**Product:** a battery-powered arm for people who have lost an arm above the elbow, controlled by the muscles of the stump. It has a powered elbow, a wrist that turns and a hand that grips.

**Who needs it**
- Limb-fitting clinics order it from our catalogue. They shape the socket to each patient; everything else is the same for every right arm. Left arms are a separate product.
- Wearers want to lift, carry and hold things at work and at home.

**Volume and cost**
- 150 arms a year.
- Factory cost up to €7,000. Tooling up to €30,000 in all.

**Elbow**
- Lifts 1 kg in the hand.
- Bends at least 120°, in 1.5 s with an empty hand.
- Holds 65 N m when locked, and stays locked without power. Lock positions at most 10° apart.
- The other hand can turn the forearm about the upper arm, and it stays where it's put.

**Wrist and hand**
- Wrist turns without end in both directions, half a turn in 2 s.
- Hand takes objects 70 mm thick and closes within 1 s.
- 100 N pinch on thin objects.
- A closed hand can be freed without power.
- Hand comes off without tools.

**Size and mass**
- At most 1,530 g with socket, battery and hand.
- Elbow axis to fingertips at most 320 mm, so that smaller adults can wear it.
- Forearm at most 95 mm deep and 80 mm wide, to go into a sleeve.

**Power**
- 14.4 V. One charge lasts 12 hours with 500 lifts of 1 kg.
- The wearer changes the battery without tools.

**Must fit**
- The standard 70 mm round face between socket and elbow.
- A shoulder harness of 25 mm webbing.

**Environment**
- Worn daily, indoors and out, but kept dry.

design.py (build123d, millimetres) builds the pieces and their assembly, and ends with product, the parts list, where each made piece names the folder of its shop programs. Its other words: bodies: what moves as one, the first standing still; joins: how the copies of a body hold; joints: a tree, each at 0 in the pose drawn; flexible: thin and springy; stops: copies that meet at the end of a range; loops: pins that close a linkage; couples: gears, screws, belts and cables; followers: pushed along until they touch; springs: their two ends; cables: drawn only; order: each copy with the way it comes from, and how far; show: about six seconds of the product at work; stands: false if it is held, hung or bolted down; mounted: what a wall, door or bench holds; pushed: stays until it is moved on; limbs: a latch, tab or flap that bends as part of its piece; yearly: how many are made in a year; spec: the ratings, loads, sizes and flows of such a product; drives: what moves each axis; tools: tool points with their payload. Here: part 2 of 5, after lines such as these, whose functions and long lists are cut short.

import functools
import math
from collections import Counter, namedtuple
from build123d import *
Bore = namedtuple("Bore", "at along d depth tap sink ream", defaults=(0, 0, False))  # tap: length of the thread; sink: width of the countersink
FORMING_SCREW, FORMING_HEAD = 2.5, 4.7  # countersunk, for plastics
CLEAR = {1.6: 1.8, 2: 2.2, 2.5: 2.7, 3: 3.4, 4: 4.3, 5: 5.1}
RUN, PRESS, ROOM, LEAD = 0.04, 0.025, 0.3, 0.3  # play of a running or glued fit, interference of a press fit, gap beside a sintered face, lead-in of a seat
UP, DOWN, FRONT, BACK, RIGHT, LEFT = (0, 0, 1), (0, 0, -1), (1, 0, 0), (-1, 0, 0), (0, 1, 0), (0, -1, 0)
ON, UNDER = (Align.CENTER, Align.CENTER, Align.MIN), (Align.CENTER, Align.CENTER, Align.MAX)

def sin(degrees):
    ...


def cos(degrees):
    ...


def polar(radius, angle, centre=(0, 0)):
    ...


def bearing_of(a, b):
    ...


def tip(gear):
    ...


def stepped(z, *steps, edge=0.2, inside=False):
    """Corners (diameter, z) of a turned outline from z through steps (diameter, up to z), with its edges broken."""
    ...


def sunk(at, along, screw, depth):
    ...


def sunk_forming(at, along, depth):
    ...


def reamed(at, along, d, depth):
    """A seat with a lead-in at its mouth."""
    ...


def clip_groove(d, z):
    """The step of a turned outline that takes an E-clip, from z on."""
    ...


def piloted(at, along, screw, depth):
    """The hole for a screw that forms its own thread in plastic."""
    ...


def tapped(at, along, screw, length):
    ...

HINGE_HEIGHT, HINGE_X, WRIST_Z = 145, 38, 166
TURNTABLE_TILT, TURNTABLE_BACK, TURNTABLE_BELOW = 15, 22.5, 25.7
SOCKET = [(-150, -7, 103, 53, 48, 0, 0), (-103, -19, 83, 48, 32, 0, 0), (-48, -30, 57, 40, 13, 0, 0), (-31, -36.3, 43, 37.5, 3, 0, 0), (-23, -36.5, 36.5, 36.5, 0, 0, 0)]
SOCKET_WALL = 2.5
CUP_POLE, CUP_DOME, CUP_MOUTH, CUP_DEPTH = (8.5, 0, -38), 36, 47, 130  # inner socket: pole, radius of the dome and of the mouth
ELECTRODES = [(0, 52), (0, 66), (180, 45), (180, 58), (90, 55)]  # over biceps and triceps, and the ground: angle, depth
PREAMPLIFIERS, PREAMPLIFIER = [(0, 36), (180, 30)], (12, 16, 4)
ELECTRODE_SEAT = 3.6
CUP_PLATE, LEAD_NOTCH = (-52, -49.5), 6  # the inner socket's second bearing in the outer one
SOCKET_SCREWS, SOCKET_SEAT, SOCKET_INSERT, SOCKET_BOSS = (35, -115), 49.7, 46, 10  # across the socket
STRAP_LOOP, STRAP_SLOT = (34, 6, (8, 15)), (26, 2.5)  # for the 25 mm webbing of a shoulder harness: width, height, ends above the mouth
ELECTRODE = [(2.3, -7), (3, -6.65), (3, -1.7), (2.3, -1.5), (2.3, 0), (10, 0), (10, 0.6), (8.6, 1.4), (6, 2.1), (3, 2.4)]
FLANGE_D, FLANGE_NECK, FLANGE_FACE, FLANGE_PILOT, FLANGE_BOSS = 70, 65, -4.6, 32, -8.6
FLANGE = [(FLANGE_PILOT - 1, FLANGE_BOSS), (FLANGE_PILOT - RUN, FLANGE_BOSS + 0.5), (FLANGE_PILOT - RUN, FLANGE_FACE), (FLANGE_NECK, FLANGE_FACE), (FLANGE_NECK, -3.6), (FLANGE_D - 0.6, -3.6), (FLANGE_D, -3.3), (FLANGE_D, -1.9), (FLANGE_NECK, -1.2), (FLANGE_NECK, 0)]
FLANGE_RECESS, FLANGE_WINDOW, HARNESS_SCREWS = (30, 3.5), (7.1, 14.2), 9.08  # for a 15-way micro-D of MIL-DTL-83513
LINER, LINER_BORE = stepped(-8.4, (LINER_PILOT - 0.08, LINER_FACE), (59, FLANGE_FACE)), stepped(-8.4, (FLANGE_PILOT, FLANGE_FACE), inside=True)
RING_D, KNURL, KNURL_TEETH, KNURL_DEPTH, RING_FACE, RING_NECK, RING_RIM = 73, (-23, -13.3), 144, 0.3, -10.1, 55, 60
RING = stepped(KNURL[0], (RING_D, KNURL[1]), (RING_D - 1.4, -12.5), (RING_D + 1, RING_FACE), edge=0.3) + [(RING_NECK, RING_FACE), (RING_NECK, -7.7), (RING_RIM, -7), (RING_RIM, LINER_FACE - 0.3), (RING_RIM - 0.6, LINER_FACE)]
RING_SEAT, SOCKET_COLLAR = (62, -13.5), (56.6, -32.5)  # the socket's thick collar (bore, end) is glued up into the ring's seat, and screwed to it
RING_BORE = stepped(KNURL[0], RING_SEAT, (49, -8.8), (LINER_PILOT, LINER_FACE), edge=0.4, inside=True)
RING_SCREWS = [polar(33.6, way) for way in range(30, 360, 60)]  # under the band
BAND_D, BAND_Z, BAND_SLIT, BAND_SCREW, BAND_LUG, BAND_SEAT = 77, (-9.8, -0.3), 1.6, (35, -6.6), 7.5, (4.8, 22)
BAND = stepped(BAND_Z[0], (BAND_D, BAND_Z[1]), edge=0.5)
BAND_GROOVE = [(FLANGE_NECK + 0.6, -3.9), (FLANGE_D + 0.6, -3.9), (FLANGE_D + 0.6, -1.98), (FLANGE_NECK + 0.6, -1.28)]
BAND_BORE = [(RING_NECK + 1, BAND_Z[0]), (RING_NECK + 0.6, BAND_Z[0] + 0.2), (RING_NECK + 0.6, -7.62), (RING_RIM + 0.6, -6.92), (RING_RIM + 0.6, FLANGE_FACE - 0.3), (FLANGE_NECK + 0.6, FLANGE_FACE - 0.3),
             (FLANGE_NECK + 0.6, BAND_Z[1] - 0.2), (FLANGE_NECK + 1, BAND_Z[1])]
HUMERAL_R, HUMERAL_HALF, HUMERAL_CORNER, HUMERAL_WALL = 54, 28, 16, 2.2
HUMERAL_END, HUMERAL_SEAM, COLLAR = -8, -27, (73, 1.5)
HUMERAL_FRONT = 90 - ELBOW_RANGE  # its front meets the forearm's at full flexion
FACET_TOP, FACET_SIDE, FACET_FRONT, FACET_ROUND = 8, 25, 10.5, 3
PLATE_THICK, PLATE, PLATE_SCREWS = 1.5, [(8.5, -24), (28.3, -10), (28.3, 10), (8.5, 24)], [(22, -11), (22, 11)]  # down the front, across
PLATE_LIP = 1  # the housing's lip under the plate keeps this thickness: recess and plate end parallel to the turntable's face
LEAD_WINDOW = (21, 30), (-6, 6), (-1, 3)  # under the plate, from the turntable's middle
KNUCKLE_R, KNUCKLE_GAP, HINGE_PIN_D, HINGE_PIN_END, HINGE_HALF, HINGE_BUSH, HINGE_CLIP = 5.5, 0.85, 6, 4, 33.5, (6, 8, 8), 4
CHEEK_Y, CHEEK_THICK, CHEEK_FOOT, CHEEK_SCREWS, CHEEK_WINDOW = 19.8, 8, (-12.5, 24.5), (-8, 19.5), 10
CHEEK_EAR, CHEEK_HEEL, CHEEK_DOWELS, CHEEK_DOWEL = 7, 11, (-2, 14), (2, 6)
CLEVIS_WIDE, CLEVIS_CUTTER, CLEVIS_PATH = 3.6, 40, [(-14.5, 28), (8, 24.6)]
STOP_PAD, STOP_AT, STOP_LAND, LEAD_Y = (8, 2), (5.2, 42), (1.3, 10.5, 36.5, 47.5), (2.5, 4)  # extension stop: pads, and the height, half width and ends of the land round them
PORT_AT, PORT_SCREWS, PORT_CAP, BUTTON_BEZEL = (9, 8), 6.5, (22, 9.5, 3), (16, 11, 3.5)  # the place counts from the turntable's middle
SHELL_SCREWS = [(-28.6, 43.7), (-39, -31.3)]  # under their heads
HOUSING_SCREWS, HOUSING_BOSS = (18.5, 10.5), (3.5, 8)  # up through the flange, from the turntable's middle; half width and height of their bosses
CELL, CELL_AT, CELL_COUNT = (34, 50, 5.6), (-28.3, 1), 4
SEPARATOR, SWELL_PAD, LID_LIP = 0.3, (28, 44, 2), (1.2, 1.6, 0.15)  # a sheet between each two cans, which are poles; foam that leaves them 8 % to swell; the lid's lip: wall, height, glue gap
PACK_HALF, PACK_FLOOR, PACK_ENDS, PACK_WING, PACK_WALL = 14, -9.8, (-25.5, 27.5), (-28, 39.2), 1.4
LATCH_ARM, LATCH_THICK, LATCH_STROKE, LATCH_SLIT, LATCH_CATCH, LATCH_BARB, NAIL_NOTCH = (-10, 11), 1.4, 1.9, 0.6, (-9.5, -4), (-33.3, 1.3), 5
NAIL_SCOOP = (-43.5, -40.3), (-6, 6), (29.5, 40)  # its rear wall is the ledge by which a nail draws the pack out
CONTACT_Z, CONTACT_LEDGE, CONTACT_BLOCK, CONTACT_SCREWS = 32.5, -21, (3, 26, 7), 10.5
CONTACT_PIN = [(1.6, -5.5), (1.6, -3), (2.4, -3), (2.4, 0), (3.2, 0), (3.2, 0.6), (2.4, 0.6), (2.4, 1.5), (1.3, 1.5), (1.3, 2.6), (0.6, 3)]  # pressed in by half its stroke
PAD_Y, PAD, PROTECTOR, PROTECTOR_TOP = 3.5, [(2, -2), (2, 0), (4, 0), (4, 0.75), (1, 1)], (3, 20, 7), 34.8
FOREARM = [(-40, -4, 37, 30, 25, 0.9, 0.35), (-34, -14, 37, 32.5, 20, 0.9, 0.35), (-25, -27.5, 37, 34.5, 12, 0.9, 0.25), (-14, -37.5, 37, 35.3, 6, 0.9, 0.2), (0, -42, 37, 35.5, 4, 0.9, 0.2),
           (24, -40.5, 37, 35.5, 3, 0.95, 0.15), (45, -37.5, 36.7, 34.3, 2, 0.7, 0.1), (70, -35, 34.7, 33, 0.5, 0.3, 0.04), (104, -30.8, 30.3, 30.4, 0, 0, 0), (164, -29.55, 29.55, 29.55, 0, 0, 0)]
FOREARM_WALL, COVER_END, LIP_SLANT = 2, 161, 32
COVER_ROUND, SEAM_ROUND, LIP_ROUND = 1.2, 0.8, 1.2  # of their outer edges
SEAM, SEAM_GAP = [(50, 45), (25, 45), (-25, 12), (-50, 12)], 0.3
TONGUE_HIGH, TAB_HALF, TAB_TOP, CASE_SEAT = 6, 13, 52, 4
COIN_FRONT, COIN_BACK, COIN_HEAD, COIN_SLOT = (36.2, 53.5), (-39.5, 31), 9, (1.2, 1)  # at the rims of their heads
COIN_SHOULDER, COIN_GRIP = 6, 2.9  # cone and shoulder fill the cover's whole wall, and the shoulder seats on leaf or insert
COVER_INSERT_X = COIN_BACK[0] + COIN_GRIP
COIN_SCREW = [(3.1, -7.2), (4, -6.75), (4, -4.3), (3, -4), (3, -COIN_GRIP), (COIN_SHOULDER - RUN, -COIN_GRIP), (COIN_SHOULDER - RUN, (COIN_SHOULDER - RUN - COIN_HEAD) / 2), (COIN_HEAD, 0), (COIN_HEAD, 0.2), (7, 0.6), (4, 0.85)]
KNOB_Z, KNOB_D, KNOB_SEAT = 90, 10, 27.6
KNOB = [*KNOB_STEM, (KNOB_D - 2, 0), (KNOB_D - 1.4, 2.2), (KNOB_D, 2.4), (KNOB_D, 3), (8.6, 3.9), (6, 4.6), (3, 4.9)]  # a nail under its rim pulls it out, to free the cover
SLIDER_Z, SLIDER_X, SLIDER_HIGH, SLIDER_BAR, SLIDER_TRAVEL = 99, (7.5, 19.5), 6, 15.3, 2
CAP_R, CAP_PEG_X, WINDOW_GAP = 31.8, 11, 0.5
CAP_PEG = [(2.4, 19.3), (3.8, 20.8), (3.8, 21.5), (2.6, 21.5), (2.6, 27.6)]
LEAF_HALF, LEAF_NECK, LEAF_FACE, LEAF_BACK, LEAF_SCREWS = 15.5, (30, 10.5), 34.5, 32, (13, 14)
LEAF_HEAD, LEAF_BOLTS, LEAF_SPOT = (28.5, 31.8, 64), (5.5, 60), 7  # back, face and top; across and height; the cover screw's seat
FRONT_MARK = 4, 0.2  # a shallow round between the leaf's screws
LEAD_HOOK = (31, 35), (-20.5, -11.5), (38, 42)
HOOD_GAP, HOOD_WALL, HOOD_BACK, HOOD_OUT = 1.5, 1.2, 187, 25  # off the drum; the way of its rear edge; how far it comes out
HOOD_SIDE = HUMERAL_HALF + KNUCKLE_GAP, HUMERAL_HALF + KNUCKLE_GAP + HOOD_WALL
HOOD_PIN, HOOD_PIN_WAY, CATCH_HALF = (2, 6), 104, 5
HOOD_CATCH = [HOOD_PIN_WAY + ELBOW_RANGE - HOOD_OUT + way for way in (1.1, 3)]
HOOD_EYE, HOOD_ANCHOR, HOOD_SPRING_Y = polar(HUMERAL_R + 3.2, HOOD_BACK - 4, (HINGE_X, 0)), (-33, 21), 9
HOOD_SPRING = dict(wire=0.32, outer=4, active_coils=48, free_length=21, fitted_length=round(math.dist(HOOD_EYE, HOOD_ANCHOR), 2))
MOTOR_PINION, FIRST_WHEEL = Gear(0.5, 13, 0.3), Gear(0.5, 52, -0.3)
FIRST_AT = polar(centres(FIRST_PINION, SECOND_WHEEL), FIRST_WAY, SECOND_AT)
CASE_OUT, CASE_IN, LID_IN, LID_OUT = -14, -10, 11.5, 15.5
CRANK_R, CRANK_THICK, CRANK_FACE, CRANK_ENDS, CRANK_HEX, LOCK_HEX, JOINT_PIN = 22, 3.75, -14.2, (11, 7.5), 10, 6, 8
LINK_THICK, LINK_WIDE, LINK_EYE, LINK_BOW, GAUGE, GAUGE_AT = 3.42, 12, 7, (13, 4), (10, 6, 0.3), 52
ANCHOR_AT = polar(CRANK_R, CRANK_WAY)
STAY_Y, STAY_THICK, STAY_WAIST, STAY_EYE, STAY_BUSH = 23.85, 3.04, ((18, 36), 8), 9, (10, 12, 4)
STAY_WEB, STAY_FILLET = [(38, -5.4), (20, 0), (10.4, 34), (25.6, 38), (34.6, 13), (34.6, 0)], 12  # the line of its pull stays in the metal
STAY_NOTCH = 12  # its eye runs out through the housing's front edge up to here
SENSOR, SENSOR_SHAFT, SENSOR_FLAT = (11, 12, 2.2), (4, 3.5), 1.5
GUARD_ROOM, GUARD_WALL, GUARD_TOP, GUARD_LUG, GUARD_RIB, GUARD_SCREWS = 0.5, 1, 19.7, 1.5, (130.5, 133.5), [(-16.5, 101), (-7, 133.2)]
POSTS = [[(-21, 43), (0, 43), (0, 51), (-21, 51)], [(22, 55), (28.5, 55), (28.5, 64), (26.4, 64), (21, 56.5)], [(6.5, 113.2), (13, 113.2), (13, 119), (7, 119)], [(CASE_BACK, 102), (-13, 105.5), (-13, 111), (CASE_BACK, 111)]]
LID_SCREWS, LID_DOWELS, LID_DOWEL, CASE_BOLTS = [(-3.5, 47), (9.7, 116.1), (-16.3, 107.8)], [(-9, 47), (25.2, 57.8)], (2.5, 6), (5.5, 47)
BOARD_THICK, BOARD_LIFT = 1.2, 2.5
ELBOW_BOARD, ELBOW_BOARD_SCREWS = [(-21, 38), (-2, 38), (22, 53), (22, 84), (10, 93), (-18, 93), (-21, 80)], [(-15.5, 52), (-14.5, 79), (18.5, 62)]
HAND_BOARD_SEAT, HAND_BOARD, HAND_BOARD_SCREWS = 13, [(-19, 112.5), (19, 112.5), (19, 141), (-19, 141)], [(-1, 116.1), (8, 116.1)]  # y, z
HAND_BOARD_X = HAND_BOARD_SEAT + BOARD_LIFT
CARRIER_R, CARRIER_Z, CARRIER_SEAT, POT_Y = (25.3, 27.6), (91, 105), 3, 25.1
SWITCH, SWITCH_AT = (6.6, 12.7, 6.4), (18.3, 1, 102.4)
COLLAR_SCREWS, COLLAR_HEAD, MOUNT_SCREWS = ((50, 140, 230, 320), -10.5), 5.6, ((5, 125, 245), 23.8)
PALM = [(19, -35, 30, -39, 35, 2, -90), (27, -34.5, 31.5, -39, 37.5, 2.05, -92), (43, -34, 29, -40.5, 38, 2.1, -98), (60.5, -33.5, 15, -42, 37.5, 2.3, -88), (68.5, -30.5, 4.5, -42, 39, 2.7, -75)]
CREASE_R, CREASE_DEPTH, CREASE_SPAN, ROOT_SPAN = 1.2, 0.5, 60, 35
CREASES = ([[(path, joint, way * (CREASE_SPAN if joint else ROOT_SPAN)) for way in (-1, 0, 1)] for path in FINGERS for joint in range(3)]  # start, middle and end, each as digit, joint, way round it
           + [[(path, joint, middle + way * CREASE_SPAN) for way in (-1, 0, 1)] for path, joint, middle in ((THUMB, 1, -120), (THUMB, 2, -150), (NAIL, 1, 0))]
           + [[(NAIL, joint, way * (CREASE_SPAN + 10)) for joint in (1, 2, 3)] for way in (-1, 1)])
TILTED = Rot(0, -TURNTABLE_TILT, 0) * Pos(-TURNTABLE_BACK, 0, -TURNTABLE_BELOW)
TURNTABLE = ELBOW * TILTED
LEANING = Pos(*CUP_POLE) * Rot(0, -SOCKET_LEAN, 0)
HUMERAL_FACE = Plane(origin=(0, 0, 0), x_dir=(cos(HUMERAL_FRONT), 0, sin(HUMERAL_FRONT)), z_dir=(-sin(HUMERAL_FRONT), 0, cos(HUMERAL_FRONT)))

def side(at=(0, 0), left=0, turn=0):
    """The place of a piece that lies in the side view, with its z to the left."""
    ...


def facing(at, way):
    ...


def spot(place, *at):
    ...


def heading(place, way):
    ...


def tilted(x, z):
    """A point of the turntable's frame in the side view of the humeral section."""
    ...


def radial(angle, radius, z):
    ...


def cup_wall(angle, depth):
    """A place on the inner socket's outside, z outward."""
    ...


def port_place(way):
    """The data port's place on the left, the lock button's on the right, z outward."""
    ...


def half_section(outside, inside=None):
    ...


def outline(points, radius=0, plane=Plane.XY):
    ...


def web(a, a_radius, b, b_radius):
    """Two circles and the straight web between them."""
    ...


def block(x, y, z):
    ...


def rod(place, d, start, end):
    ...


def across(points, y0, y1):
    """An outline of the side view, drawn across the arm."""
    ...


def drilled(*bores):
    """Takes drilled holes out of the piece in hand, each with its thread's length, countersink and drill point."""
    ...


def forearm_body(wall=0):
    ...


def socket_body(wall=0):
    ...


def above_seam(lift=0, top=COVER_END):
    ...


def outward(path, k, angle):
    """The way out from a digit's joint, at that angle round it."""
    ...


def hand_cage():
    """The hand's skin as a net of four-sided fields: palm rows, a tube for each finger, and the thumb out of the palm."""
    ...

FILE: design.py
def patches(spots, fields, cuff):
    """A smooth bicubic patch for each field (Catmull-Clark), with the net eased until the skin passes through its points."""
    turns = [f[k:] + f[:k] for f in fields for k in range(4)]
    meet, net = Counter(t[0] for t in turns), list(spots)
    for _ in range(25):
        inner = {(v, a): (net[v] * (n := max(meet[v], 4 * (v in cuff))) + (net[a] + net[b]) * 2 + net[c]) / (n + 5) for v, a, c, b in turns}
        edge = {(v, a): (inner[v, a] + inner[v, b]) / 2 for v, b, _, a in turns if (v, a) in inner}
        edge |= {(v, a): (net[v] * 2 + net[a]) / 3 for pair in zip(cuff, cuff[1:] + cuff[:1]) for v, a in (pair, pair[::-1])}
        corner = [Vector() for _ in net]
        for (v, a), p in edge.items():
            corner[v] += p * (0.5 * (a in cuff) if v in cuff else 1 / meet[v])
        net = [p + want - got for p, want, got in zip(net, spots, corner)]
    normals = [Vector() for _ in net]
    for v, a, _, b in turns:
        normals[v] += (edge[v, a] - corner[v]).cross(edge[v, b] - corner[v]).normalized()
    grids = [[[corner[a], edge[a, d], edge[d, a], corner[d]], [edge[a, b], inner[a, b], inner[d, a], edge[d, c]],
              [edge[b, a], inner[b, c], inner[c, d], edge[c, d]], [corner[b], edge[b, c], edge[c, b], corner[c]]] for a, b, c, d in fields]
    return grids, [Vector(n.X, n.Y, 0 if v in cuff else n.Z).normalized() for v, n in enumerate(normals)]


@functools.cache
def hand_body(wall=0):
    """The hand as one solid, or with a wall the room inside its shell."""
    spots, fields, cuff = hand_cage()
    grids, normals = patches(spots, fields, cuff)
    if wall:
        grids, _ = patches([p - n * wall for p, n in zip(spots, normals)], fields, cuff)
    skin = Shell([Face.make_bezier_surface(grid) for grid in grids])
    return Solid(Shell([*skin.faces(), Face(Wire(skin.edges().filter_by(lambda e: e.bounding_box().max.Z < PALM[0][0] + 0.01)))]))


def crease(places):
    """What is taken from the skin for a fold that runs out at both ends."""
    points = []
    for (path, k, angle), lift in zip(places, (0.2, -CREASE_DEPTH, 0.2)):
        centre, out = Vector(path[k][:3]), outward(path, k, angle)
        skin = min(reach for at, _ in hand_body().find_intersection_points(Axis(centre, out)) if (reach := (at - centre).dot(out)) > 0)
        points.append(centre + out * (skin + lift + CREASE_R))
    with BuildPart() as fold:
        with BuildLine():
            arc = ThreePointArc(*points)
        with BuildSketch(Plane(origin=arc @ 0, z_dir=arc % 0)):
            Circle(CREASE_R)
        sweep()
    return fold.part


@functools.cache
def hand_skin():
    with BuildPart() as skin:
        add(hand_body())
        add([crease(places) for places in CREASES], mode=Mode.SUBTRACT)
    return skin.part


# ---- Socket and turntable
def floor(start, end, wide=200):
    return TURNTABLE.inverse() * block((-200, 200), (-wide / 2, wide / 2), (start, end))


SOCKET_SIDES = [facing((SOCKET_SCREWS[0], 0, SOCKET_SCREWS[1]), way) for way in (LEFT, RIGHT)]


def make_outer_socket():
    with BuildPart() as socket:
        add(socket_body(-STRAP_LOOP[1]) & floor(*STRAP_LOOP[2], STRAP_LOOP[0]))
        add(socket_body(-STRAP_SLOT[1]) & floor(0, 30, STRAP_SLOT[0]), mode=Mode.SUBTRACT)
        add(socket_body())
        add(rod(side(SOCKET_SCREWS), SOCKET_BOSS, -SOCKET_SEAT, SOCKET_SEAT))
        add(rod(Pos(), RING_SEAT[0] - ROOM, KNURL[0], RING_SEAT[1] - ROOM))
        add(socket_body(SOCKET_WALL) & block((-120, 120), (-99, 99), (SOCKET[0][0] + 1, SOCKET_COLLAR[1])), mode=Mode.SUBTRACT)
        add([rod(Pos(), SOCKET_COLLAR[0], SOCKET_COLLAR[1] - 1, 0), rod(side(SOCKET_SCREWS), CLEAR[4], -60, 60)], mode=Mode.SUBTRACT)
        drilled(*[piloted((*at, KNURL[0]), DOWN, FORMING_SCREW, 7.9) for at in RING_SCREWS])
        add(floor(-99, 0), mode=Mode.SUBTRACT)
    return socket.part


def make_inner_socket():
    plate = block((-99, 99), (-99, 99), CUP_PLATE) - [block(x, (-LEAD_NOTCH / 2, LEAD_NOTCH / 2), CUP_PLATE) for x in ((-99, -5), (45, 99))]
    with BuildPart() as socket:
        for bearing in (floor(0, SOCKET_WALL), plate, rod(side(SOCKET_SCREWS), SOCKET_BOSS, -60, 60)):  # brim and plate take the arm's moment as a couple, the bosses its weight
            add(socket_body(SOCKET_WALL + 0.1) & bearing)
        for wall, mode in ((0, Mode.ADD), (SOCKET_WALL, Mode.SUBTRACT)):
            with BuildSketch(Plane(LEANING * Rot(90, 0, 0))):
                with BuildLine():
                    dome = CenterArc((0, -CUP_DOME), CUP_DOME - wall, 0, 90)
                    Polyline(dome @ 0, (CUP_MOUTH - wall, -CUP_DEPTH), (0, -CUP_DEPTH), dome @ 1)
                make_face()
            revolve(axis=Axis(LEANING), mode=mode)
        for place in ELECTRODES:
            add(rod(cup_wall(*place), 11, -ELECTRODE_SEAT, 0))
            add(rod(cup_wall(*place), CLEAR[3], -ELECTRODE_SEAT, 0), mode=Mode.SUBTRACT)
        for place in PREAMPLIFIERS:
            add(cup_wall(*place) * block((-5, 5), (-7, 7), (-1.8, 0)))
        add([rod(place, 5, SOCKET_INSERT - 6, 60) for place in SOCKET_SIDES], mode=Mode.SUBTRACT)
        add(floor(-99, 0), mode=Mode.SUBTRACT)
    return socket.part


def make_electrode():
    with BuildPart() as electrode:
        revolve(half_section(ELECTRODE))
    return electrode.part


RING_HOLES = [sunk_forming((*at, RING_FACE), DOWN, RING_FACE - KNURL[0]) for at in RING_SCREWS]


def make_lamination_ring():
    with BuildPart() as ring:
        revolve(half_section(RING, RING_BORE))
        with BuildSketch(Plane.XY.offset(KNURL[0])):
            with PolarLocations(RING_D / 2, KNURL_TEETH):
                Rectangle(KNURL_DEPTH * math.sqrt(2), KNURL_DEPTH * math.sqrt(2), rotation=45)
        extrude(amount=KNURL[1] - KNURL[0], mode=Mode.SUBTRACT)  # straight knurl
        drilled(*RING_HOLES)
    return ring.part


def make_friction_liner():
    with BuildPart() as liner:
        revolve(half_section(LINER, LINER_BORE))
    return liner.part


CHEEK_BOLTS = [(x, way * CHEEK_Y) for way in (-1, 1) for x in CHEEK_SCREWS]
HOUSING_BOLTS = [(a * HOUSING_SCREWS[0], b * HOUSING_SCREWS[1]) for a in (-1, 1) for b in (-1, 1)]
FLANGE_BORES = ([sunk((x, y, FLANGE_FACE), UP, 3, 5) for x, y in CHEEK_BOLTS] + [sunk_forming((*at, FLANGE_FACE), UP, 5) for at in HOUSING_BOLTS]
                + [tapped((0, way * HARNESS_SCREWS, FLANGE_BOSS), UP, 2, 6) for way in (-1, 1)])
FLANGE_DOWELS = [reamed((x, way * CHEEK_Y, 0), DOWN, CHEEK_DOWEL[0] + 0.03, -FLANGE_FACE) for way in (-1, 1) for x in CHEEK_DOWELS]  # they bring both hinge bushes in line


def make_elbow_flange():
    with BuildPart() as flange:
        revolve(half_section(FLANGE))
        Cylinder(FLANGE_RECESS[0] / 2, FLANGE_RECESS[1], align=UNDER, mode=Mode.SUBTRACT)
        with BuildSketch():
            RectangleRounded(*FLANGE_WINDOW, 2)
        extrude(amount=FLANGE_BOSS, mode=Mode.SUBTRACT)
        drilled(*FLANGE_BORES, *FLANGE_DOWELS)
    return flange.part


BAND_BORES = [Bore((BAND_SCREW[0], -BAND_SLIT / 2, BAND_SCREW[1]), LEFT, CLEAR[2.5], BAND_LUG), Bore((-BAND_SCREW[0], -BAND_SLIT / 2, BAND_SCREW[1]), LEFT, 2.5, 19, tap=7)]


def make_clamp_band():  # a ring that is stiff enough for the locked load can't be sprung over both rims: two like halves, with a second slit behind
    with BuildPart() as band:
        revolve(half_section(BAND, BAND_BORE))
        revolve(half_section(BAND_GROOVE), mode=Mode.SUBTRACT)  # its cone and the bore's draw both rims onto the liner
        split(bisect_by=Plane.XZ.offset(BAND_SLIT / 2))
        with BuildSketch(Plane.XZ.offset(BAND_LUG)):
            SlotCenterPoint((BAND_D / 2, BAND_SCREW[1]), BAND_SCREW, BAND_SEAT[0])
        extrude(amount=BAND_SEAT[1] - BAND_LUG, mode=Mode.SUBTRACT)  # the screw's seat
        drilled(*BAND_BORES)
    return band.part


# ---- Humeral section
@functools.cache
def humeral_drum(wall=0):
    """The drum about the hinge that runs inside the forearm's rear."""
    with BuildPart() as drum:
        with BuildSketch() as section:
            Rectangle(HUMERAL_R - wall, 2 * (HUMERAL_HALF - wall), align=(Align.MIN, Align.CENTER))
            fillet(section.vertices().group_by(Axis.X)[-1], HUMERAL_CORNER - wall)
        revolve(axis=Axis.Y)
    return drum.part


def both_sides(y0, y1):
    return (-y1, -y0), (y0, y1)


HOOD_PIN_PLACE = Rot(0, 90 - HOOD_PIN_WAY, 0) * Pos(0, 0, HUMERAL_R + HOOD_GAP - 0.2 - HOOD_PIN[1])
STOP_PADS = [facing((HUMERAL_END, way * STOP_AT[0], STOP_AT[1]), BACK) for way in (-1, 1)]  # on the solid block above the battery bay


@functools.cache
def humeral_body():
    """Housing and rear shell as one."""
    toe = polar(TURNTABLE_BELOW / sin(-HUMERAL_FRONT + TURNTABLE_TILT), HUMERAL_FRONT)
    bay, cheeks = PACK_HALF + ROOM, (CHEEK_Y - CHEEK_THICK / 2 - ROOM, CHEEK_Y + CHEEK_THICK / 2 + ROOM)
    room = [(-5, -3), (HUMERAL_END - 1.5, 8), (HUMERAL_END - 1.5, 48), (-16, 55), (-70, 55), tilted(-50, COLLAR[1]), tilted(CHEEK_FOOT[1] + 0.3, COLLAR[1]), tilted(CHEEK_FOOT[1] + 0.3, 19)]
    stay_way = [(7, -6), (0, -6), (-19, -1), (-29.3, 33.5), (-37.3, 57), (7, 57)]
    with BuildPart() as body:
        add(across([(0, 0), (-4, 3.5), (HUMERAL_END, 9), (HUMERAL_END, 49), (-13, 55), (-70, 55), tilted(-50, 0), toe], -32, 32))
        for way in (-1, 1):  # facets bring the front corners onto the band
            top, back, front = Vector(HUMERAL_FACE.from_local_coords((FACET_TOP, way * HUMERAL_HALF))), Vector(spot(TILTED, FACET_SIDE, way * HUMERAL_HALF, 0)), Vector(toe[0], way * FACET_FRONT, toe[1])
            split(bisect_by=Plane(origin=top, z_dir=(back - top).cross(front - top) * way))
            fillet(body.edges().sort_by_distance((top + front) / 2)[0], FACET_ROUND)
        add(humeral_drum(), mode=Mode.INTERSECT)
        add(rod(TILTED, COLLAR[0], 0, COLLAR[1]) & (TILTED * block((-50, FACET_SIDE - 2), (-50, 50), (0, 9))))
        add(rod(side(), 2 * KNUCKLE_R, -HUMERAL_HALF, HUMERAL_HALF))
        for y in both_sides(cheeks[0], HUMERAL_HALF):
            add(humeral_drum(HUMERAL_WALL) & across(room, *y), mode=Mode.SUBTRACT)
        for y in both_sides(*cheeks):  # ways for the cheeks
            add(across([(7, 7), (-2, 7), (-7, 20), (-20, 20), tilted(-19, 4), tilted(-19, -1), tilted(CHEEK_FOOT[1] + 0.3, -1), tilted(CHEEK_FOOT[1] + 0.3, 19.5), (7, -4)], *y), mode=Mode.SUBTRACT)
        add([rod(side(), -2 * HUMERAL_END, -cheeks[0], cheeks[0]), block((HUMERAL_END, 0), (-cheeks[0], cheeks[0]), (0, 10))], mode=Mode.SUBTRACT)  # round the forearm's knuckle
        add(across([(-11.5, 8), (-24, 8), (-44.8, 57), (0, 57), (0, 8)], CHEEK_Y - LINK_THICK / 2 - ROOM, STAY_Y), mode=Mode.SUBTRACT)  # the link's notch
        add(across(stay_way, STAY_Y - ROOM, STAY_Y + STAY_THICK + ROOM), mode=Mode.SUBTRACT)
        add(across(stay_way, STAY_Y, HUMERAL_HALF) - rod(side(), 2 * (HUMERAL_R - HUMERAL_CORNER + 1), -HUMERAL_HALF, 0), mode=Mode.SUBTRACT)  # the skin over it ends before the drum's corner thins it
        add(across([(HUMERAL_END, 0), (HUMERAL_END, PACK_ENDS[0] - 1.3), (-22, PACK_ENDS[0] - 1.3), tilted(-7, -1), tilted(22, -1), tilted(22, 17), (0, 0)], -cheeks[0], cheeks[0]), mode=Mode.SUBTRACT)  # wiring chamber
        (x, y), (half, high) = HOUSING_SCREWS, HOUSING_BOSS
        add([TILTED * block((x - half, FACET_SIDE - 2), ys, (0, high)) for ys in both_sides(y - half, y + half)])
        add([HUMERAL_FACE * block((1, 25), (-6, 6), (-12, 1)), HUMERAL_FACE * block((0, PLATE[0][0]), (-cheeks[0], cheeks[0]), (-PLATE_THICK, 1))], mode=Mode.SUBTRACT)
        add(TILTED * block(*LEAD_WINDOW), mode=Mode.SUBTRACT)  # the leads' window opens square onto the flange, with no feather edges
        recess = extrude(HUMERAL_FACE * offset(outline(PLATE), ROOM, mode=Mode.PRIVATE), amount=-PLATE_THICK, mode=Mode.PRIVATE)
        add(recess & (TILTED * block((-50, 50), (-50, 50), (PLATE_LIP, 50))), mode=Mode.SUBTRACT)
        add(block((-70, PACK_FLOOR + 2 * ROOM), (-bay, bay), (PACK_ENDS[0] - ROOM, PACK_ENDS[1] + ROOM)), mode=Mode.SUBTRACT)  # battery bay; the contacts push the pack back onto its latch
        add(block((-70, CONTACT_LEDGE), (-bay, bay), (0, PACK_WING[1] + ROOM)), mode=Mode.SUBTRACT)
        add(block((LATCH_BARB[0] - 0.05, PACK_WING[0] - PACK_WALL + ROOM), (LATCH_CATCH[0] - 0.5, LATCH_CATCH[1] + 0.5), (0, PACK_WING[1] + LATCH_BARB[1] + ROOM)), mode=Mode.SUBTRACT)
        add(block((-70, LATCH_BARB[0] + 1), (-NAIL_NOTCH / 2, NAIL_NOTCH / 2), (0, SHELL_SCREWS[0][1])), mode=Mode.SUBTRACT)  # a nail presses the latch down here
        add(block((CONTACT_LEDGE - 1, 0), (-6, 6), (CONTACT_Z - 3, CONTACT_Z + 3)), mode=Mode.SUBTRACT)  # way of the supply leads
        high, half, *ends = STOP_LAND
        add(block((HUMERAL_END, HUMERAL_END + high), (-half, half), ends))  # meets the leaf when the pads are squeezed by a third, so that it never reaches the leads
        add([rod(pad, STOP_PAD[0] + 2 * ROOM, -high, 0) for pad in STOP_PADS], mode=Mode.SUBTRACT)
        add([block((HUMERAL_END, HUMERAL_END + 1.2), (y - 0.5, y + 0.5), (11, 27)) for y in (LEAD_Y[0] - 1.3, LEAD_Y[1] + 1.3)])  # ribs keep the supply leads side by side
    return body.part


def shell_lug(play=0):
    half = HOUSING_SCREWS[1] + HOUSING_BOSS[0] + play
    return block((SHELL_SCREWS[1][0] + 2, HUMERAL_SEAM + 1), (-half, half), (-40, SHELL_SCREWS[1][1] + 3 + play))


def behind_seam(gap=0):
    return across([(HUMERAL_SEAM - gap, 70), (-70, 70), tilted(-50, COLLAR[1] + gap), tilted(0, COLLAR[1] + gap)], -40, 40) & block((-70, HUMERAL_SEAM - gap), (-40, 40), (-70, 70))


HUMERAL_BORES = ([Bore((0, -HUMERAL_HALF, 0), RIGHT, HINGE_PIN_D + 2 * ROOM, 2 * HUMERAL_HALF)]
                 + [piloted((x, 0, z), FRONT, 2, 7.5) for x, z in ((HUMERAL_SEAM, SHELL_SCREWS[0][1]), (SHELL_SCREWS[1][0] + 2, SHELL_SCREWS[1][1]))]
                 + [piloted(tuple(HUMERAL_FACE.from_local_coords((*at, -PLATE_THICK))), tuple(-HUMERAL_FACE.z_dir), 1.6, 5.5) for at in PLATE_SCREWS]
                 + [piloted((CONTACT_LEDGE, way * CONTACT_SCREWS, CONTACT_Z), FRONT, 2, 6) for way in (-1, 1)]
                 + [piloted(spot(TILTED, *at, 0), heading(TILTED, UP), FORMING_SCREW, 6.2) for at in HOUSING_BOLTS]
                 + [piloted(spot(port_place(-1), way * PORT_SCREWS, 0, -1), RIGHT, 1.6, 4) for way in (-1, 1)])


def make_humeral_housing():
    with BuildPart() as housing:
        add(humeral_body())
        add(behind_seam() - shell_lug(), mode=Mode.SUBTRACT)
        add(rod(HOOD_PIN_PLACE, HOOD_PIN[0] + 0.1, 0, HOOD_PIN[1]), mode=Mode.SUBTRACT)
        for way in (-1, 1):
            add(port_place(way) * block((-9.5, 9.5), (-5, 5), (CHEEK_Y + CHEEK_THICK / 2 + ROOM - HUMERAL_HALF, -1.5)))
            add(port_place(way) * block((-3.5 - ROOM, 3.5 + ROOM), (-3.5 - ROOM, 3.5 + ROOM), (-5, 0)), mode=Mode.SUBTRACT)
        add(rod(side(left=HUMERAL_HALF), 23, -0.4, 0.4) - rod(side(left=HUMERAL_HALF), 2 * KNUCKLE_R - 1, -1, 1), mode=Mode.SUBTRACT)  # dish round the left knuckle
        extrude(Plane(port_place(-1)) * port_flange(2 * ROOM), amount=-1, mode=Mode.SUBTRACT)
        drilled(*HUMERAL_BORES)
    return housing.part


def port_flange(play=0):
    with BuildSketch() as sketch:
        SlotOverall(2 * PORT_SCREWS + 5 + play, 7.4 + play)
    return sketch.sketch


def make_rear_shell():
    with BuildPart() as shell:
        add(humeral_body() & behind_seam())
        add(shell_lug(ROOM), mode=Mode.SUBTRACT)
        for x, z in SHELL_SCREWS:
            add(rod(facing((x, 0, z), BACK), 4 + 2 * ROOM, 0, 20), mode=Mode.SUBTRACT)
            add(rod(facing((x, 0, z), BACK), CLEAR[2], -3, 0), mode=Mode.SUBTRACT)
    return shell.part


PLATE_HOLES = [sunk((*at, 0), DOWN, 1.6, PLATE_THICK) for at in PLATE_SCREWS]


def make_humeral_plate():
    with BuildPart() as plate:
        extrude(outline(PLATE, 0.6), amount=-PLATE_THICK)
        split(bisect_by=Plane(HUMERAL_FACE.location.inverse() * TILTED).offset(PLATE_LIP + ROOM))
        drilled(*PLATE_HOLES)
    return plate.part


CHEEK_BORES = ([tapped((*tilted(x, 0), 0), (*polar(1, 90 + TURNTABLE_TILT), 0), 3, 7) for x in CHEEK_SCREWS]
               + [reamed((*tilted(x, 0), 0), (*polar(1, 90 + TURNTABLE_TILT), 0), CHEEK_DOWEL[0] - 0.02, 3.6) for x in CHEEK_DOWELS])
CHEEK_HOLES = ([reamed((*at, CHEEK_THICK / 2), DOWN, d, CHEEK_THICK) for at, d in (((0, 0), HINGE_BUSH[1]), (ANCHOR_AT, JOINT_PIN - 0.02))]
               + [Bore((*at, CHEEK_THICK / 2), DOWN, CHEEK_WINDOW, CHEEK_THICK, sink=sink) for at, sink in ((tilted(*PORT_AT), CHEEK_WINDOW + 2.6), ((-15, -5), 0))])  # sunk to clear the data port


def cheek_outline():
    with BuildSketch() as sketch:
        Polygon((0, 0), (-4.2, 4.2), polar(CHEEK_EAR, 20, ANCHOR_AT), ANCHOR_AT, polar(CHEEK_EAR, 170, ANCHOR_AT), tilted(CHEEK_FOOT[0], CHEEK_HEEL), tilted(CHEEK_FOOT[0], 0), tilted(CHEEK_FOOT[1], 0), tilted(CHEEK_FOOT[1], 22), align=None)
        Circle(KNUCKLE_R)
        with Locations(ANCHOR_AT):
            Circle(CHEEK_EAR)
        offset(amount=3.3)  # the cutter's radius in the inside corners
        offset(amount=-3.3)
    return sketch.sketch


def make_humeral_cheek():  # carries the hinge and the link's anchor down to the flange; only its knuckle shows
    with BuildPart() as cheek:
        extrude(cheek_outline(), amount=CHEEK_THICK / 2, both=True)
        extrude(web(CLEVIS_PATH[0], CLEVIS_CUTTER / 2, CLEVIS_PATH[1], CLEVIS_CUTTER / 2), amount=CLEVIS_WIDE / 2, both=True, mode=Mode.SUBTRACT)
        drilled(*CHEEK_HOLES, *CHEEK_BORES)
    return cheek.part


def make_port_cap():
    with BuildPart() as cap:
        with BuildSketch():
            Ellipse(PORT_CAP[0] / 2, PORT_CAP[1] / 2)
        with BuildSketch(Plane.XY.offset(PORT_CAP[2] * 0.7)):
            Ellipse(PORT_CAP[0] / 2 - 0.3, PORT_CAP[1] / 2 - 0.3)
        with BuildSketch(Plane.XY.offset(PORT_CAP[2])):
            Ellipse(PORT_CAP[0] / 2 - 1.6, PORT_CAP[1] / 2 - 1.4)
        loft()
        Box(5.6, 5.6, 2.9, align=UNDER)  # squeezed into the port
    return cap.part


def make_button_bezel():
    with BuildPart() as bezel:
        with BuildSketch():
            RectangleRounded(*BUTTON_BEZEL[:2], 4)
        extrude(amount=BUTTON_BEZEL[2])
        fillet(bezel.edges().group_by(Axis.Z)[-1], 1.5)
        Box(7, 7, 4, align=UNDER)
        Cylinder(2.5 + ROOM, 20, mode=Mode.SUBTRACT)
    return bezel.part


# ---- Battery
def pack_body(y0, y1):
    return humeral_drum() & across([(PACK_FLOOR, PACK_ENDS[0]), (PACK_FLOOR, PACK_ENDS[1]), (PACK_WING[0], PACK_ENDS[1]), PACK_WING, (-70, PACK_WING[1]), (-70, PACK_ENDS[0])], y0, y1)


def pack_room(y0, y1, wall=0):
    front, bottom, top, wing = CELL_AT[0] + CELL[0] / 2 - wall, CELL_AT[1] - CELL[1] / 2 - ROOM + wall, CELL_AT[1] + CELL[1] / 2 + ROOM - wall, PACK_WING[0] - PACK_WALL - wall
    return across([(front, bottom), (front, top), (wing, top), (wing, PROTECTOR_TOP - wall), (-70, PROTECTOR_TOP - wall), (-70, bottom)], y0, y1) & rod(side(), 2 * (HUMERAL_R - PACK_WALL - wall), -20, 20)


def make_battery_case():
    wing = PACK_WING[0] - PACK_WALL
    under, root, (barb, high) = PACK_WING[1] - LATCH_THICK, wing - LATCH_SLIT, LATCH_BARB
    with BuildPart() as case:
        add(pack_body(PACK_WALL - PACK_HALF, PACK_HALF))
        add(pack_room(-PACK_HALF, PACK_HALF - PACK_WALL), mode=Mode.SUBTRACT)
        add(block(*[(low - PACK_WALL, high + PACK_WALL) for low, high in NAIL_SCOOP]) & pack_body(-PACK_HALF, PACK_HALF))
        add(block(*NAIL_SCOOP), mode=Mode.SUBTRACT)
        add(block((-70, wing), (LATCH_ARM[0] - LATCH_SLIT, LATCH_ARM[1]), (under - LATCH_STROKE, 50)) - block((-70, root), LATCH_ARM, (under, 50)), mode=Mode.SUBTRACT)  # the latch's arm springs from the right wall
        add(across([(barb, under), (barb, PACK_WING[1] + high), (barb + 0.5, PACK_WING[1] + high), (root, PACK_WING[1]), (root, under)], *LATCH_CATCH))
        for way in (-1, 1):
            add(rod(facing((PACK_WING[0], way * PAD_Y, CONTACT_Z), FRONT), PAD[0][0] + ROOM, -2, 0), mode=Mode.SUBTRACT)
    return case.part


def make_battery_lid():
    face, (wall, high, gap) = PACK_WALL - PACK_HALF, LID_LIP
    with BuildPart() as lid:
        add(pack_body(-PACK_HALF, face))
        add(pack_room(face, face + high, gap) - pack_room(face, face + high, gap + wall))
    return lid.part


def separator_outline():  # as large as the case allows, so that it can't shift
    with BuildSketch() as sketch:
        Rectangle(CELL[0], CELL[1] + ROOM)
    return sketch.sketch


def make_cell_separator():
    with BuildPart() as sheet:
        extrude(separator_outline(), amount=SEPARATOR)
    return sheet.part


def swell_pad_outline():
    with BuildSketch() as sketch:
        RectangleRounded(*SWELL_PAD[:2], 3)
    return sketch.sketch


def make_swell_pad():
    with BuildPart() as pad:
        extrude(swell_pad_outline(), amount=SWELL_PAD[2])
    return pad.part


def make_contact_block():
    with BuildPart() as part:
        with BuildSketch():
            SlotOverall(*CONTACT_BLOCK[1:])
            for y, d in ((CONTACT_SCREWS, CLEAR[2]), (PAD_Y, CONTACT_PIN[2][0] + ROOM)):
                with GridLocations(2 * y, 0, 2, 1):
                    Circle(d / 2, mode=Mode.SUBTRACT)
        extrude(amount=CONTACT_BLOCK[0])
    return part.part


# ---- Forearm
HOUSING_BORES = ([Bore((HINGE_X, way * HINGE_HALF, 0), (0, -way, 0), d + ROOM, 10) for way, d in ((-1, HINGE_PIN_END), (1, HINGE_PIN_D))]
                 + [sunk((FOREARM[4][2], way * LEAF_SCREWS[0], LEAF_SCREWS[1]), BACK, 1.6, 2.5) for way in (-1, 1)])

CASE_BOLT_PLACES = [facing((POSTS[0][0][0], way * CASE_BOLTS[0], CASE_BOLTS[1]), BACK) for way in (-1, 1)]


HOOD_PULL = bearing_of(HOOD_EYE, HOOD_ANCHOR)


def spring_ear(at, way, long):
    """An ear for the hood spring's hook, from the spring's end on."""
    place = side(at, -HOOD_SPRING_Y, way)
    return place * block((0, long), (-1.3, 1.3), (-1, 1)), rod(place * Pos(1.6, 0), 1.2, -1, 1)


def make_forearm_housing():
    lip, (ear, eye) = polar(KNUCKLE_R, LIP_SLANT - 90, (HINGE_X, 0)), spring_ear(HOOD_ANCHOR, HOOD_PULL, 3.4)
    with BuildPart() as housing:
        add(forearm_body() - above_seam(-SEAM_GAP, WRIST_Z))
        add(across([lip, polar(90, 180 + LIP_SLANT, lip), (60, -60), (60, lip[1])], -50, 50), mode=Mode.SUBTRACT)
        fillet(housing.faces().sort_by(Axis.Z)[-1].edges().filter_by(GeomType.LINE, reverse=True), SEAM_ROUND)
        fillet(housing.faces().filter_by(Axis((0, 0, 0), (sin(LIP_SLANT), 0, -cos(LIP_SLANT)))).sort_by(Axis.Z)[0].edges().filter_by(GeomType.LINE, reverse=True), LIP_ROUND)
        tongue = across([(x, z - 3) for x, z in SEAM[1:]] + [(x, z + TONGUE_HIGH) for x, z in SEAM[:0:-1]], -50, 50) & block((-50, 18), (-50, 50), (0, 60))
        tab = block((-50, 0), (-TAB_HALF, TAB_HALF), (SEAM[-1][1], TAB_TOP))
        add(forearm_body(FOREARM_WALL) - tongue - tab, mode=Mode.SUBTRACT)
        add(forearm_body(FOREARM_WALL + ROOM) & (tongue + tab))  # runs in under the cover
        rear = [block((-50, POSTS[0][0][0]), (-TAB_HALF + 2, TAB_HALF - 2), (POSTS[0][0][1] - 0.5, TAB_TOP - 0.5)), rod(facing((0, 0, COIN_BACK[1]), BACK), 10, -COVER_INSERT_X - 6, 50)]  # seats of the transmission and of the insert
        add(forearm_body(2 * FOREARM_WALL - 0.2) - rear, mode=Mode.SUBTRACT)
        add(humeral_drum(-0.6).moved(Pos(HINGE_X, 0, 0)) & block((-50, HINGE_X + HUMERAL_END + 0.5), (-50, 50), (-60, 60)), mode=Mode.SUBTRACT)
        add([block((25, 50), y, (-20, 7.5)) for y in both_sides(LEAF_HALF, HUMERAL_HALF + KNUCKLE_GAP)], mode=Mode.SUBTRACT)  # round the humeral knuckles
        add(across([(25, -20), (25, 8), (35, 8), (36, KNUCKLE_R + 0.8), (50, KNUCKLE_R + 0.8), (50, -20)], -LEAF_HALF, LEAF_HALF), mode=Mode.SUBTRACT)
        for way in (-1, 1):
            with BuildPart() as knuckle:
                extrude(Plane(side(left=way * (HUMERAL_HALF + KNUCKLE_GAP))) * web((HINGE_X, 0), KNUCKLE_R, polar(11, 165, (HINGE_X, 0)), KNUCKLE_R + 3.5), amount=way * (HINGE_HALF - HUMERAL_HALF - KNUCKLE_GAP))
                fillet(knuckle.edges().group_by(Axis.Y)[0 if way > 0 else -1], 2)
        for y in both_sides(HOOD_SIDE[0], HOOD_SIDE[1] + ROOM):  # the hood's ways; their ends are its stop
            add([across([(HINGE_X, 0), polar(25, HOOD_BACK, (HINGE_X, 0)), (25, -15), (50, -15), (50, 0)], *y), rod(side((HINGE_X, 0)), 2 * KNUCKLE_R + ROOM, -y[1], -y[0])], mode=Mode.SUBTRACT)
        add(ear + (block((-50, HOOD_ANCHOR[0] - 1), (HOOD_SPRING_Y - 1, HOOD_SPRING_Y + 1), (HOOD_ANCHOR[1] + 0.5, HOOD_ANCHOR[1] + 3)) & forearm_body(FOREARM_WALL + 1)))
        add(eye, mode=Mode.SUBTRACT)
        stay_way = STAY_Y - ROOM, STAY_Y + STAY_THICK + ROOM
        add([across([(x + ROOM, z) for x, z in STAY_WEB], *stay_way), block((30, 50), stay_way, (0, STAY_NOTCH))], mode=Mode.SUBTRACT)
        add(block((LEAF_FACE, LEAF_FACE + 1.5), (-LEAF_HALF, LEAF_HALF), (9, 20)))
        add(block(*LEAD_HOOK) - block((LEAD_HOOK[0][0] + 1, 40), (LEAD_HOOK[1][0] + 1, 0), LEAD_HOOK[2]))  # holds the leads beside the leaf's neck, out of the stop's jaw
        drilled(*HOUSING_BORES)
        add(rod(facing((FOREARM[4][2], 0, LEAF_SCREWS[1]), FRONT), FRONT_MARK[0], -FRONT_MARK[1], 1), mode=Mode.SUBTRACT)
        add([rod(facing((COVER_INSERT_X, 0, COIN_BACK[1]), BACK), d, start, 9) for d, start in ((5, -7), (COIN_SHOULDER + ROOM, 0))], mode=Mode.SUBTRACT)
        for bolt in CASE_BOLT_PLACES:
            add([rod(bolt, CLEAR[3], 0, CASE_SEAT), rod(bolt, 6, CASE_SEAT, 20)], mode=Mode.SUBTRACT)
    return housing.part


def make_elbow_hood():
    (inner, outer), eye_r, radius = HOOD_SIDE, KNUCKLE_R - ROOM / 2, HUMERAL_R + HOOD_GAP
    edge, (ear, eye) = polar(eye_r, LIP_SLANT - 90), spring_ear((HOOD_EYE[0] - HINGE_X, HOOD_EYE[1]), HOOD_PULL + 180, 6)
    with BuildPart() as hood:
        for wall, mode in ((HOOD_WALL, Mode.ADD), (0, Mode.SUBTRACT)):
            with BuildSketch() as section:
                Rectangle(radius + wall, 2 * (inner + wall), align=(Align.MIN, Align.CENTER))
                fillet(section.vertices().group_by(Axis.X)[-1], HUMERAL_CORNER + 1 + wall)
            revolve(axis=Axis.Y, mode=mode)
        add(across([(0, 0), polar(70, HOOD_BACK), polar(70, 180 + LIP_SLANT, edge), edge], -outer, outer) + rod(side(), 2 * eye_r, -outer, outer), mode=Mode.INTERSECT)
        add(across([polar(reach, HOOD_CATCH[k]) for reach, k in ((HUMERAL_R + ROOM, 0), (radius + 0.5, 0), (radius + 0.5, 1), (HUMERAL_R + ROOM, 1))], -CATCH_HALF, CATCH_HALF))  # the tooth that the pin meets
        add(ear - rod(side(), 2 * radius, -outer, outer))
        add([eye, rod(side(), HINGE_PIN_END + ROOM, 0, outer), rod(side(), HINGE_PIN_D + ROOM, -outer, 0)], mode=Mode.SUBTRACT)
    return hood.part


def make_hood_spring():
    return coil_spring(HOOD_SPRING)


def cover_windows():
    with BuildSketch() as sketch:
        with Locations((0, KNOB_Z)):
            Circle(KNOB_D / 2 + WINDOW_GAP)
        with Locations((sum(SLIDER_X) / 2, SLIDER_Z)):
            RectangleRounded(SLIDER_X[1] - SLIDER_X[0] + 2 * WINDOW_GAP, SLIDER_HIGH + 2 * WINDOW_GAP, 1.2)
    return sketch.sketch


COLLAR_SCREW_R, COIN_SEAT = 29.4, COIN_HEAD + 0.4
COIN_BORES = [Bore((x, 0, z), way, COIN_SHOULDER, 3, sink=COIN_HEAD) for (x, z), way in ((COIN_FRONT, BACK), (COIN_BACK, FRONT))]
COVER_BORES = [Bore(spot(radial(a, COLLAR_SCREW_R, WRIST_Z + COLLAR_SCREWS[1]), 0, 0, 0), (*polar(-1, a), 0), 3.2, 3, sink=COLLAR_HEAD + 0.1) for a in COLLAR_SCREWS[0]]


def cover_body():
    with BuildPart() as body:
        add(forearm_body() & above_seam())
        fillet(body.edges().group_by(Axis.Z)[-1], COVER_ROUND)
    return body.part


def make_forearm_cover():
    with BuildPart() as cover:
        add(cover_body())
        add(forearm_body(FOREARM_WALL), mode=Mode.SUBTRACT)
        extrude(Plane.XZ * cover_windows(), amount=50, both=True, mode=Mode.SUBTRACT)
        add([rod(facing(hole.at, hole.along), COIN_SEAT, -5, 0) for hole in COIN_BORES], mode=Mode.SUBTRACT)
        drilled(*COIN_BORES, *COVER_BORES)
    return cover.part


LEAF_BORES = ([tapped((LEAF_FACE, way * LEAF_SCREWS[0], LEAF_SCREWS[1]), BACK, 1.6, 3.5) for way in (-1, 1)] + [tapped((COIN_FRONT[0] - COIN_GRIP, 0, COIN_FRONT[1]), BACK, 4, 6.5)]
              + [sunk((LEAF_HEAD[1], way * LEAF_BOLTS[0], LEAF_BOLTS[1]), BACK, 3, 4) for way in (-1, 1)])
LEAF_PIN = reamed((HINGE_X, -LEAF_HALF, 0), RIGHT, HINGE_PIN_D, 2 * LEAF_HALF)


def leaf_outline():
    back, face, top = LEAF_HEAD
    with BuildSketch() as sketch:
        with BuildLine():
            knuckle = CenterArc((HINGE_X, 0), KNUCKLE_R, 215, 260)
            Polyline(knuckle @ 1, (LEAF_FACE, 4.5), (LEAF_FACE, 42), (33.6, 54), (face, 57), (face, top), (back, top), (back, 52.5), (LEAF_BACK, 48), (LEAF_BACK, -1), knuckle @ 0)
        make_face()
        offset(amount=3.3)  # the cutter's radius in the inside corners
        offset(amount=-3.3)
    return sketch.sketch


def make_hinge_leaf():  # the hinge's long centre knuckle; its tail ties the hinge to the transmission
    with BuildPart() as leaf:
        extrude(Plane.XZ * leaf_outline(), amount=LEAF_HALF, both=True)
        with BuildSketch(Plane.YZ):
            with Locations(*[(way * (LEAF_NECK[1] + 10), LEAF_NECK[0] + 25) for way in (-1, 1)]):
                RectangleRounded(20, 50, 5)
        extrude(amount=50, mode=Mode.SUBTRACT)
        add(rod(facing((COIN_FRONT[0] - COIN_GRIP, 0, COIN_FRONT[1]), FRONT), LEAF_SPOT, 0, 2), mode=Mode.SUBTRACT)  # seat of the cover screw's shoulder
        drilled(LEAF_PIN, *LEAF_BORES)
    return leaf.part


HINGE_GROOVE = -HUMERAL_HALF - KNUCKLE_GAP + 0.05  # it slides in from the right, and an E-clip between the knuckles keeps it there
HINGE_PIN = stepped(-HINGE_HALF, (HINGE_PIN_D - RUN, HINGE_GROOVE), clip_groove(HINGE_CLIP, HINGE_GROOVE), (HINGE_PIN_D - RUN, HUMERAL_HALF), (HINGE_PIN_END, HINGE_HALF), edge=0.4)


def make_hinge_pin():
    with BuildPart() as pin:
        revolve(half_section(HINGE_PIN))
    return pin.part


HINGE_BUSH_BLANK = stepped(0, (HINGE_BUSH[1] + PRESS, HINGE_BUSH[2])), stepped(0, (HINGE_BUSH[0], HINGE_BUSH[2]), edge=0.1, inside=True)


def make_hinge_bush():  # hard and greased: the locked load would crush a lining
    with BuildPart() as bush:
        revolve(half_section(*HINGE_BUSH_BLANK))
    return bush.part


def make_coin_screw():
    with BuildPart() as screw:
        revolve(half_section(COIN_SCREW))
        with Locations((0, 0, COIN_SCREW[-1][1])):
            Box(COIN_HEAD + 1, *COIN_SLOT, align=UNDER, mode=Mode.SUBTRACT)
    return screw.part


def make_gain_knob():
    with BuildPart() as knob:
        revolve(half_section(KNOB))
        add(block((-3, 3), (SENSOR_FLAT, 3), (KNOB[0][1], 0)), mode=Mode.SUBTRACT)
    return knob.part


SLIDER_SPAN = SLIDER_Z - SLIDER_HIGH / 2, SLIDER_Z + SLIDER_HIGH / 2
PEG = facing((CAP_PEG_X, 0, SLIDER_Z), LEFT)


def slider_bar(radius):
    with BuildPart() as bar:
        with BuildSketch(Plane.XZ):
            with Locations((sum(SLIDER_X) / 2, SLIDER_Z)):
                RectangleRounded(SLIDER_X[1] - SLIDER_X[0], SLIDER_HIGH, 0.9)
        extrude(amount=radius, both=True)
        add(rod(Pos(), 2 * radius, *SLIDER_SPAN), mode=Mode.INTERSECT)
    return bar.part


def make_power_slider():  # crosses the forearm; the cover slides on over its ends
    z, right = SLIDER_SPAN, -CASE_OUT + 0.5
    with BuildPart() as slider:
        add(slider_bar(CARRIER_R[1]))
        add(block((0, SLIDER_BAR), (-14, right), z) + block((0, SLIDER_BAR - 1.8), (-LID_OUT - 2.8, right), z), mode=Mode.SUBTRACT)  # bridges the transmission
        add(rod(side(FIRST_AT), tip(FIRST_WHEEL) + 2 * (GUARD_ROOM + GUARD_WALL + ROOM), 0, GUARD_TOP + SLIDER_TRAVEL + ROOM), mode=Mode.SUBTRACT)
        add(block((0, 30), (-1 - ROOM, 1 + ROOM), (z[1] - 2.5, z[1])), mode=Mode.SUBTRACT)  # takes the switch's lever
        add([rod(PEG, CAP_PEG[-1][0] + 0.1, -30, 30), rod(PEG, CAP_PEG[2][0] + 0.2, -CAP_PEG[2][1], CAP_PEG[2][1])], mode=Mode.SUBTRACT)
    return slider.part


def make_slider_cap():  # stands in the cover's window, where a finger pushes it
    with BuildPart() as cap:
        add(slider_bar(CAP_R))
        split(bisect_by=Plane.XZ)
        add(rod(Pos(), 2 * CARRIER_R[1], *SLIDER_SPAN), mode=Mode.SUBTRACT)
        add(PEG * revolve(half_section(CAP_PEG), mode=Mode.PRIVATE))  # its barb snaps into the slider
        for angle in (-71, -65, -59):  # grip
            add(rod(Pos(*polar(CAP_R, angle)), 1.2, *SLIDER_SPAN), mode=Mode.SUBTRACT)
    return cap.part


def make_control_carrier():
    inner, outer = CARRIER_R
    with BuildPart() as carrier:
        add(rod(Pos(), 2 * outer, *CARRIER_Z) - rod(Pos(), 2 * inner, *CARRIER_Z) - block((-30, 0), (-30, 30), CARRIER_Z))
        for y in both_sides(POT_Y, outer):
            add(block((-7.5, 7.5), y, (KNOB_Z - 7.5, KNOB_Z + 7.5)) & rod(Pos(), 2 * outer + 1.6, 0, KNOB_Z + 7.5))
        add(block((SWITCH_AT[0] - SWITCH[0] / 2, 30), (-8, 11), (SWITCH_AT[2], 119.5)) & rod(Pos(), 2 * outer, 0, 130))
        add(block((0, HAND_BOARD_X + BOARD_THICK + 1.5), (-30, 30), (HAND_BOARD[0][1] - ROOM, 130)), mode=Mode.SUBTRACT)
        for y, z in HAND_BOARD_SCREWS:
            screw = facing((HAND_BOARD_X + BOARD_THICK, y, z), FRONT)
            add(rod(screw, 5, 0, 2))
            add([rod(screw, CLEAR[2], 0, CARRIER_SEAT), rod(screw, 4 + 2 * ROOM, CARRIER_SEAT, 15)], mode=Mode.SUBTRACT)
        add(Pos(*SWITCH_AT) * block((-9, SWITCH[0] / 2), (-SWITCH[1] / 2 - ROOM, SWITCH[1] / 2 + ROOM), (-1, SWITCH[2] + 3.6)), mode=Mode.SUBTRACT)
        add(Pos(*SWITCH_AT) * block((-9, SWITCH[0] / 2), (-12, 0), (SWITCH[2], SWITCH[2] + 3.6)), mode=Mode.SUBTRACT)  # way of its leads
        add(block((SLIDER_X[0] - ROOM, SLIDER_X[1] + ROOM), (-30, 30), (SLIDER_SPAN[0] - ROOM, SLIDER_SPAN[1] + ROOM)), mode=Mode.SUBTRACT)
        add(block((-SENSOR[0] / 2 - ROOM, SENSOR[0] / 2 + ROOM), (-30, 30), (KNOB_Z - SENSOR[1] / 2, KNOB_Z + SENSOR[1] / 2 + ROOM)), mode=Mode.SUBTRACT)
    return carrier.part


def board(points, screws):
    with BuildPart() as part:
        extrude(outline(points), amount=BOARD_THICK)
        with Locations(*screws):
            Cylinder(CLEAR[2] / 2, 5, mode=Mode.SUBTRACT)
    return part.part


def make_elbow_board():
    return board(ELBOW_BOARD, ELBOW_BOARD_SCREWS)


def make_hand_board():
    return board(HAND_BOARD, HAND_BOARD_SCREWS)
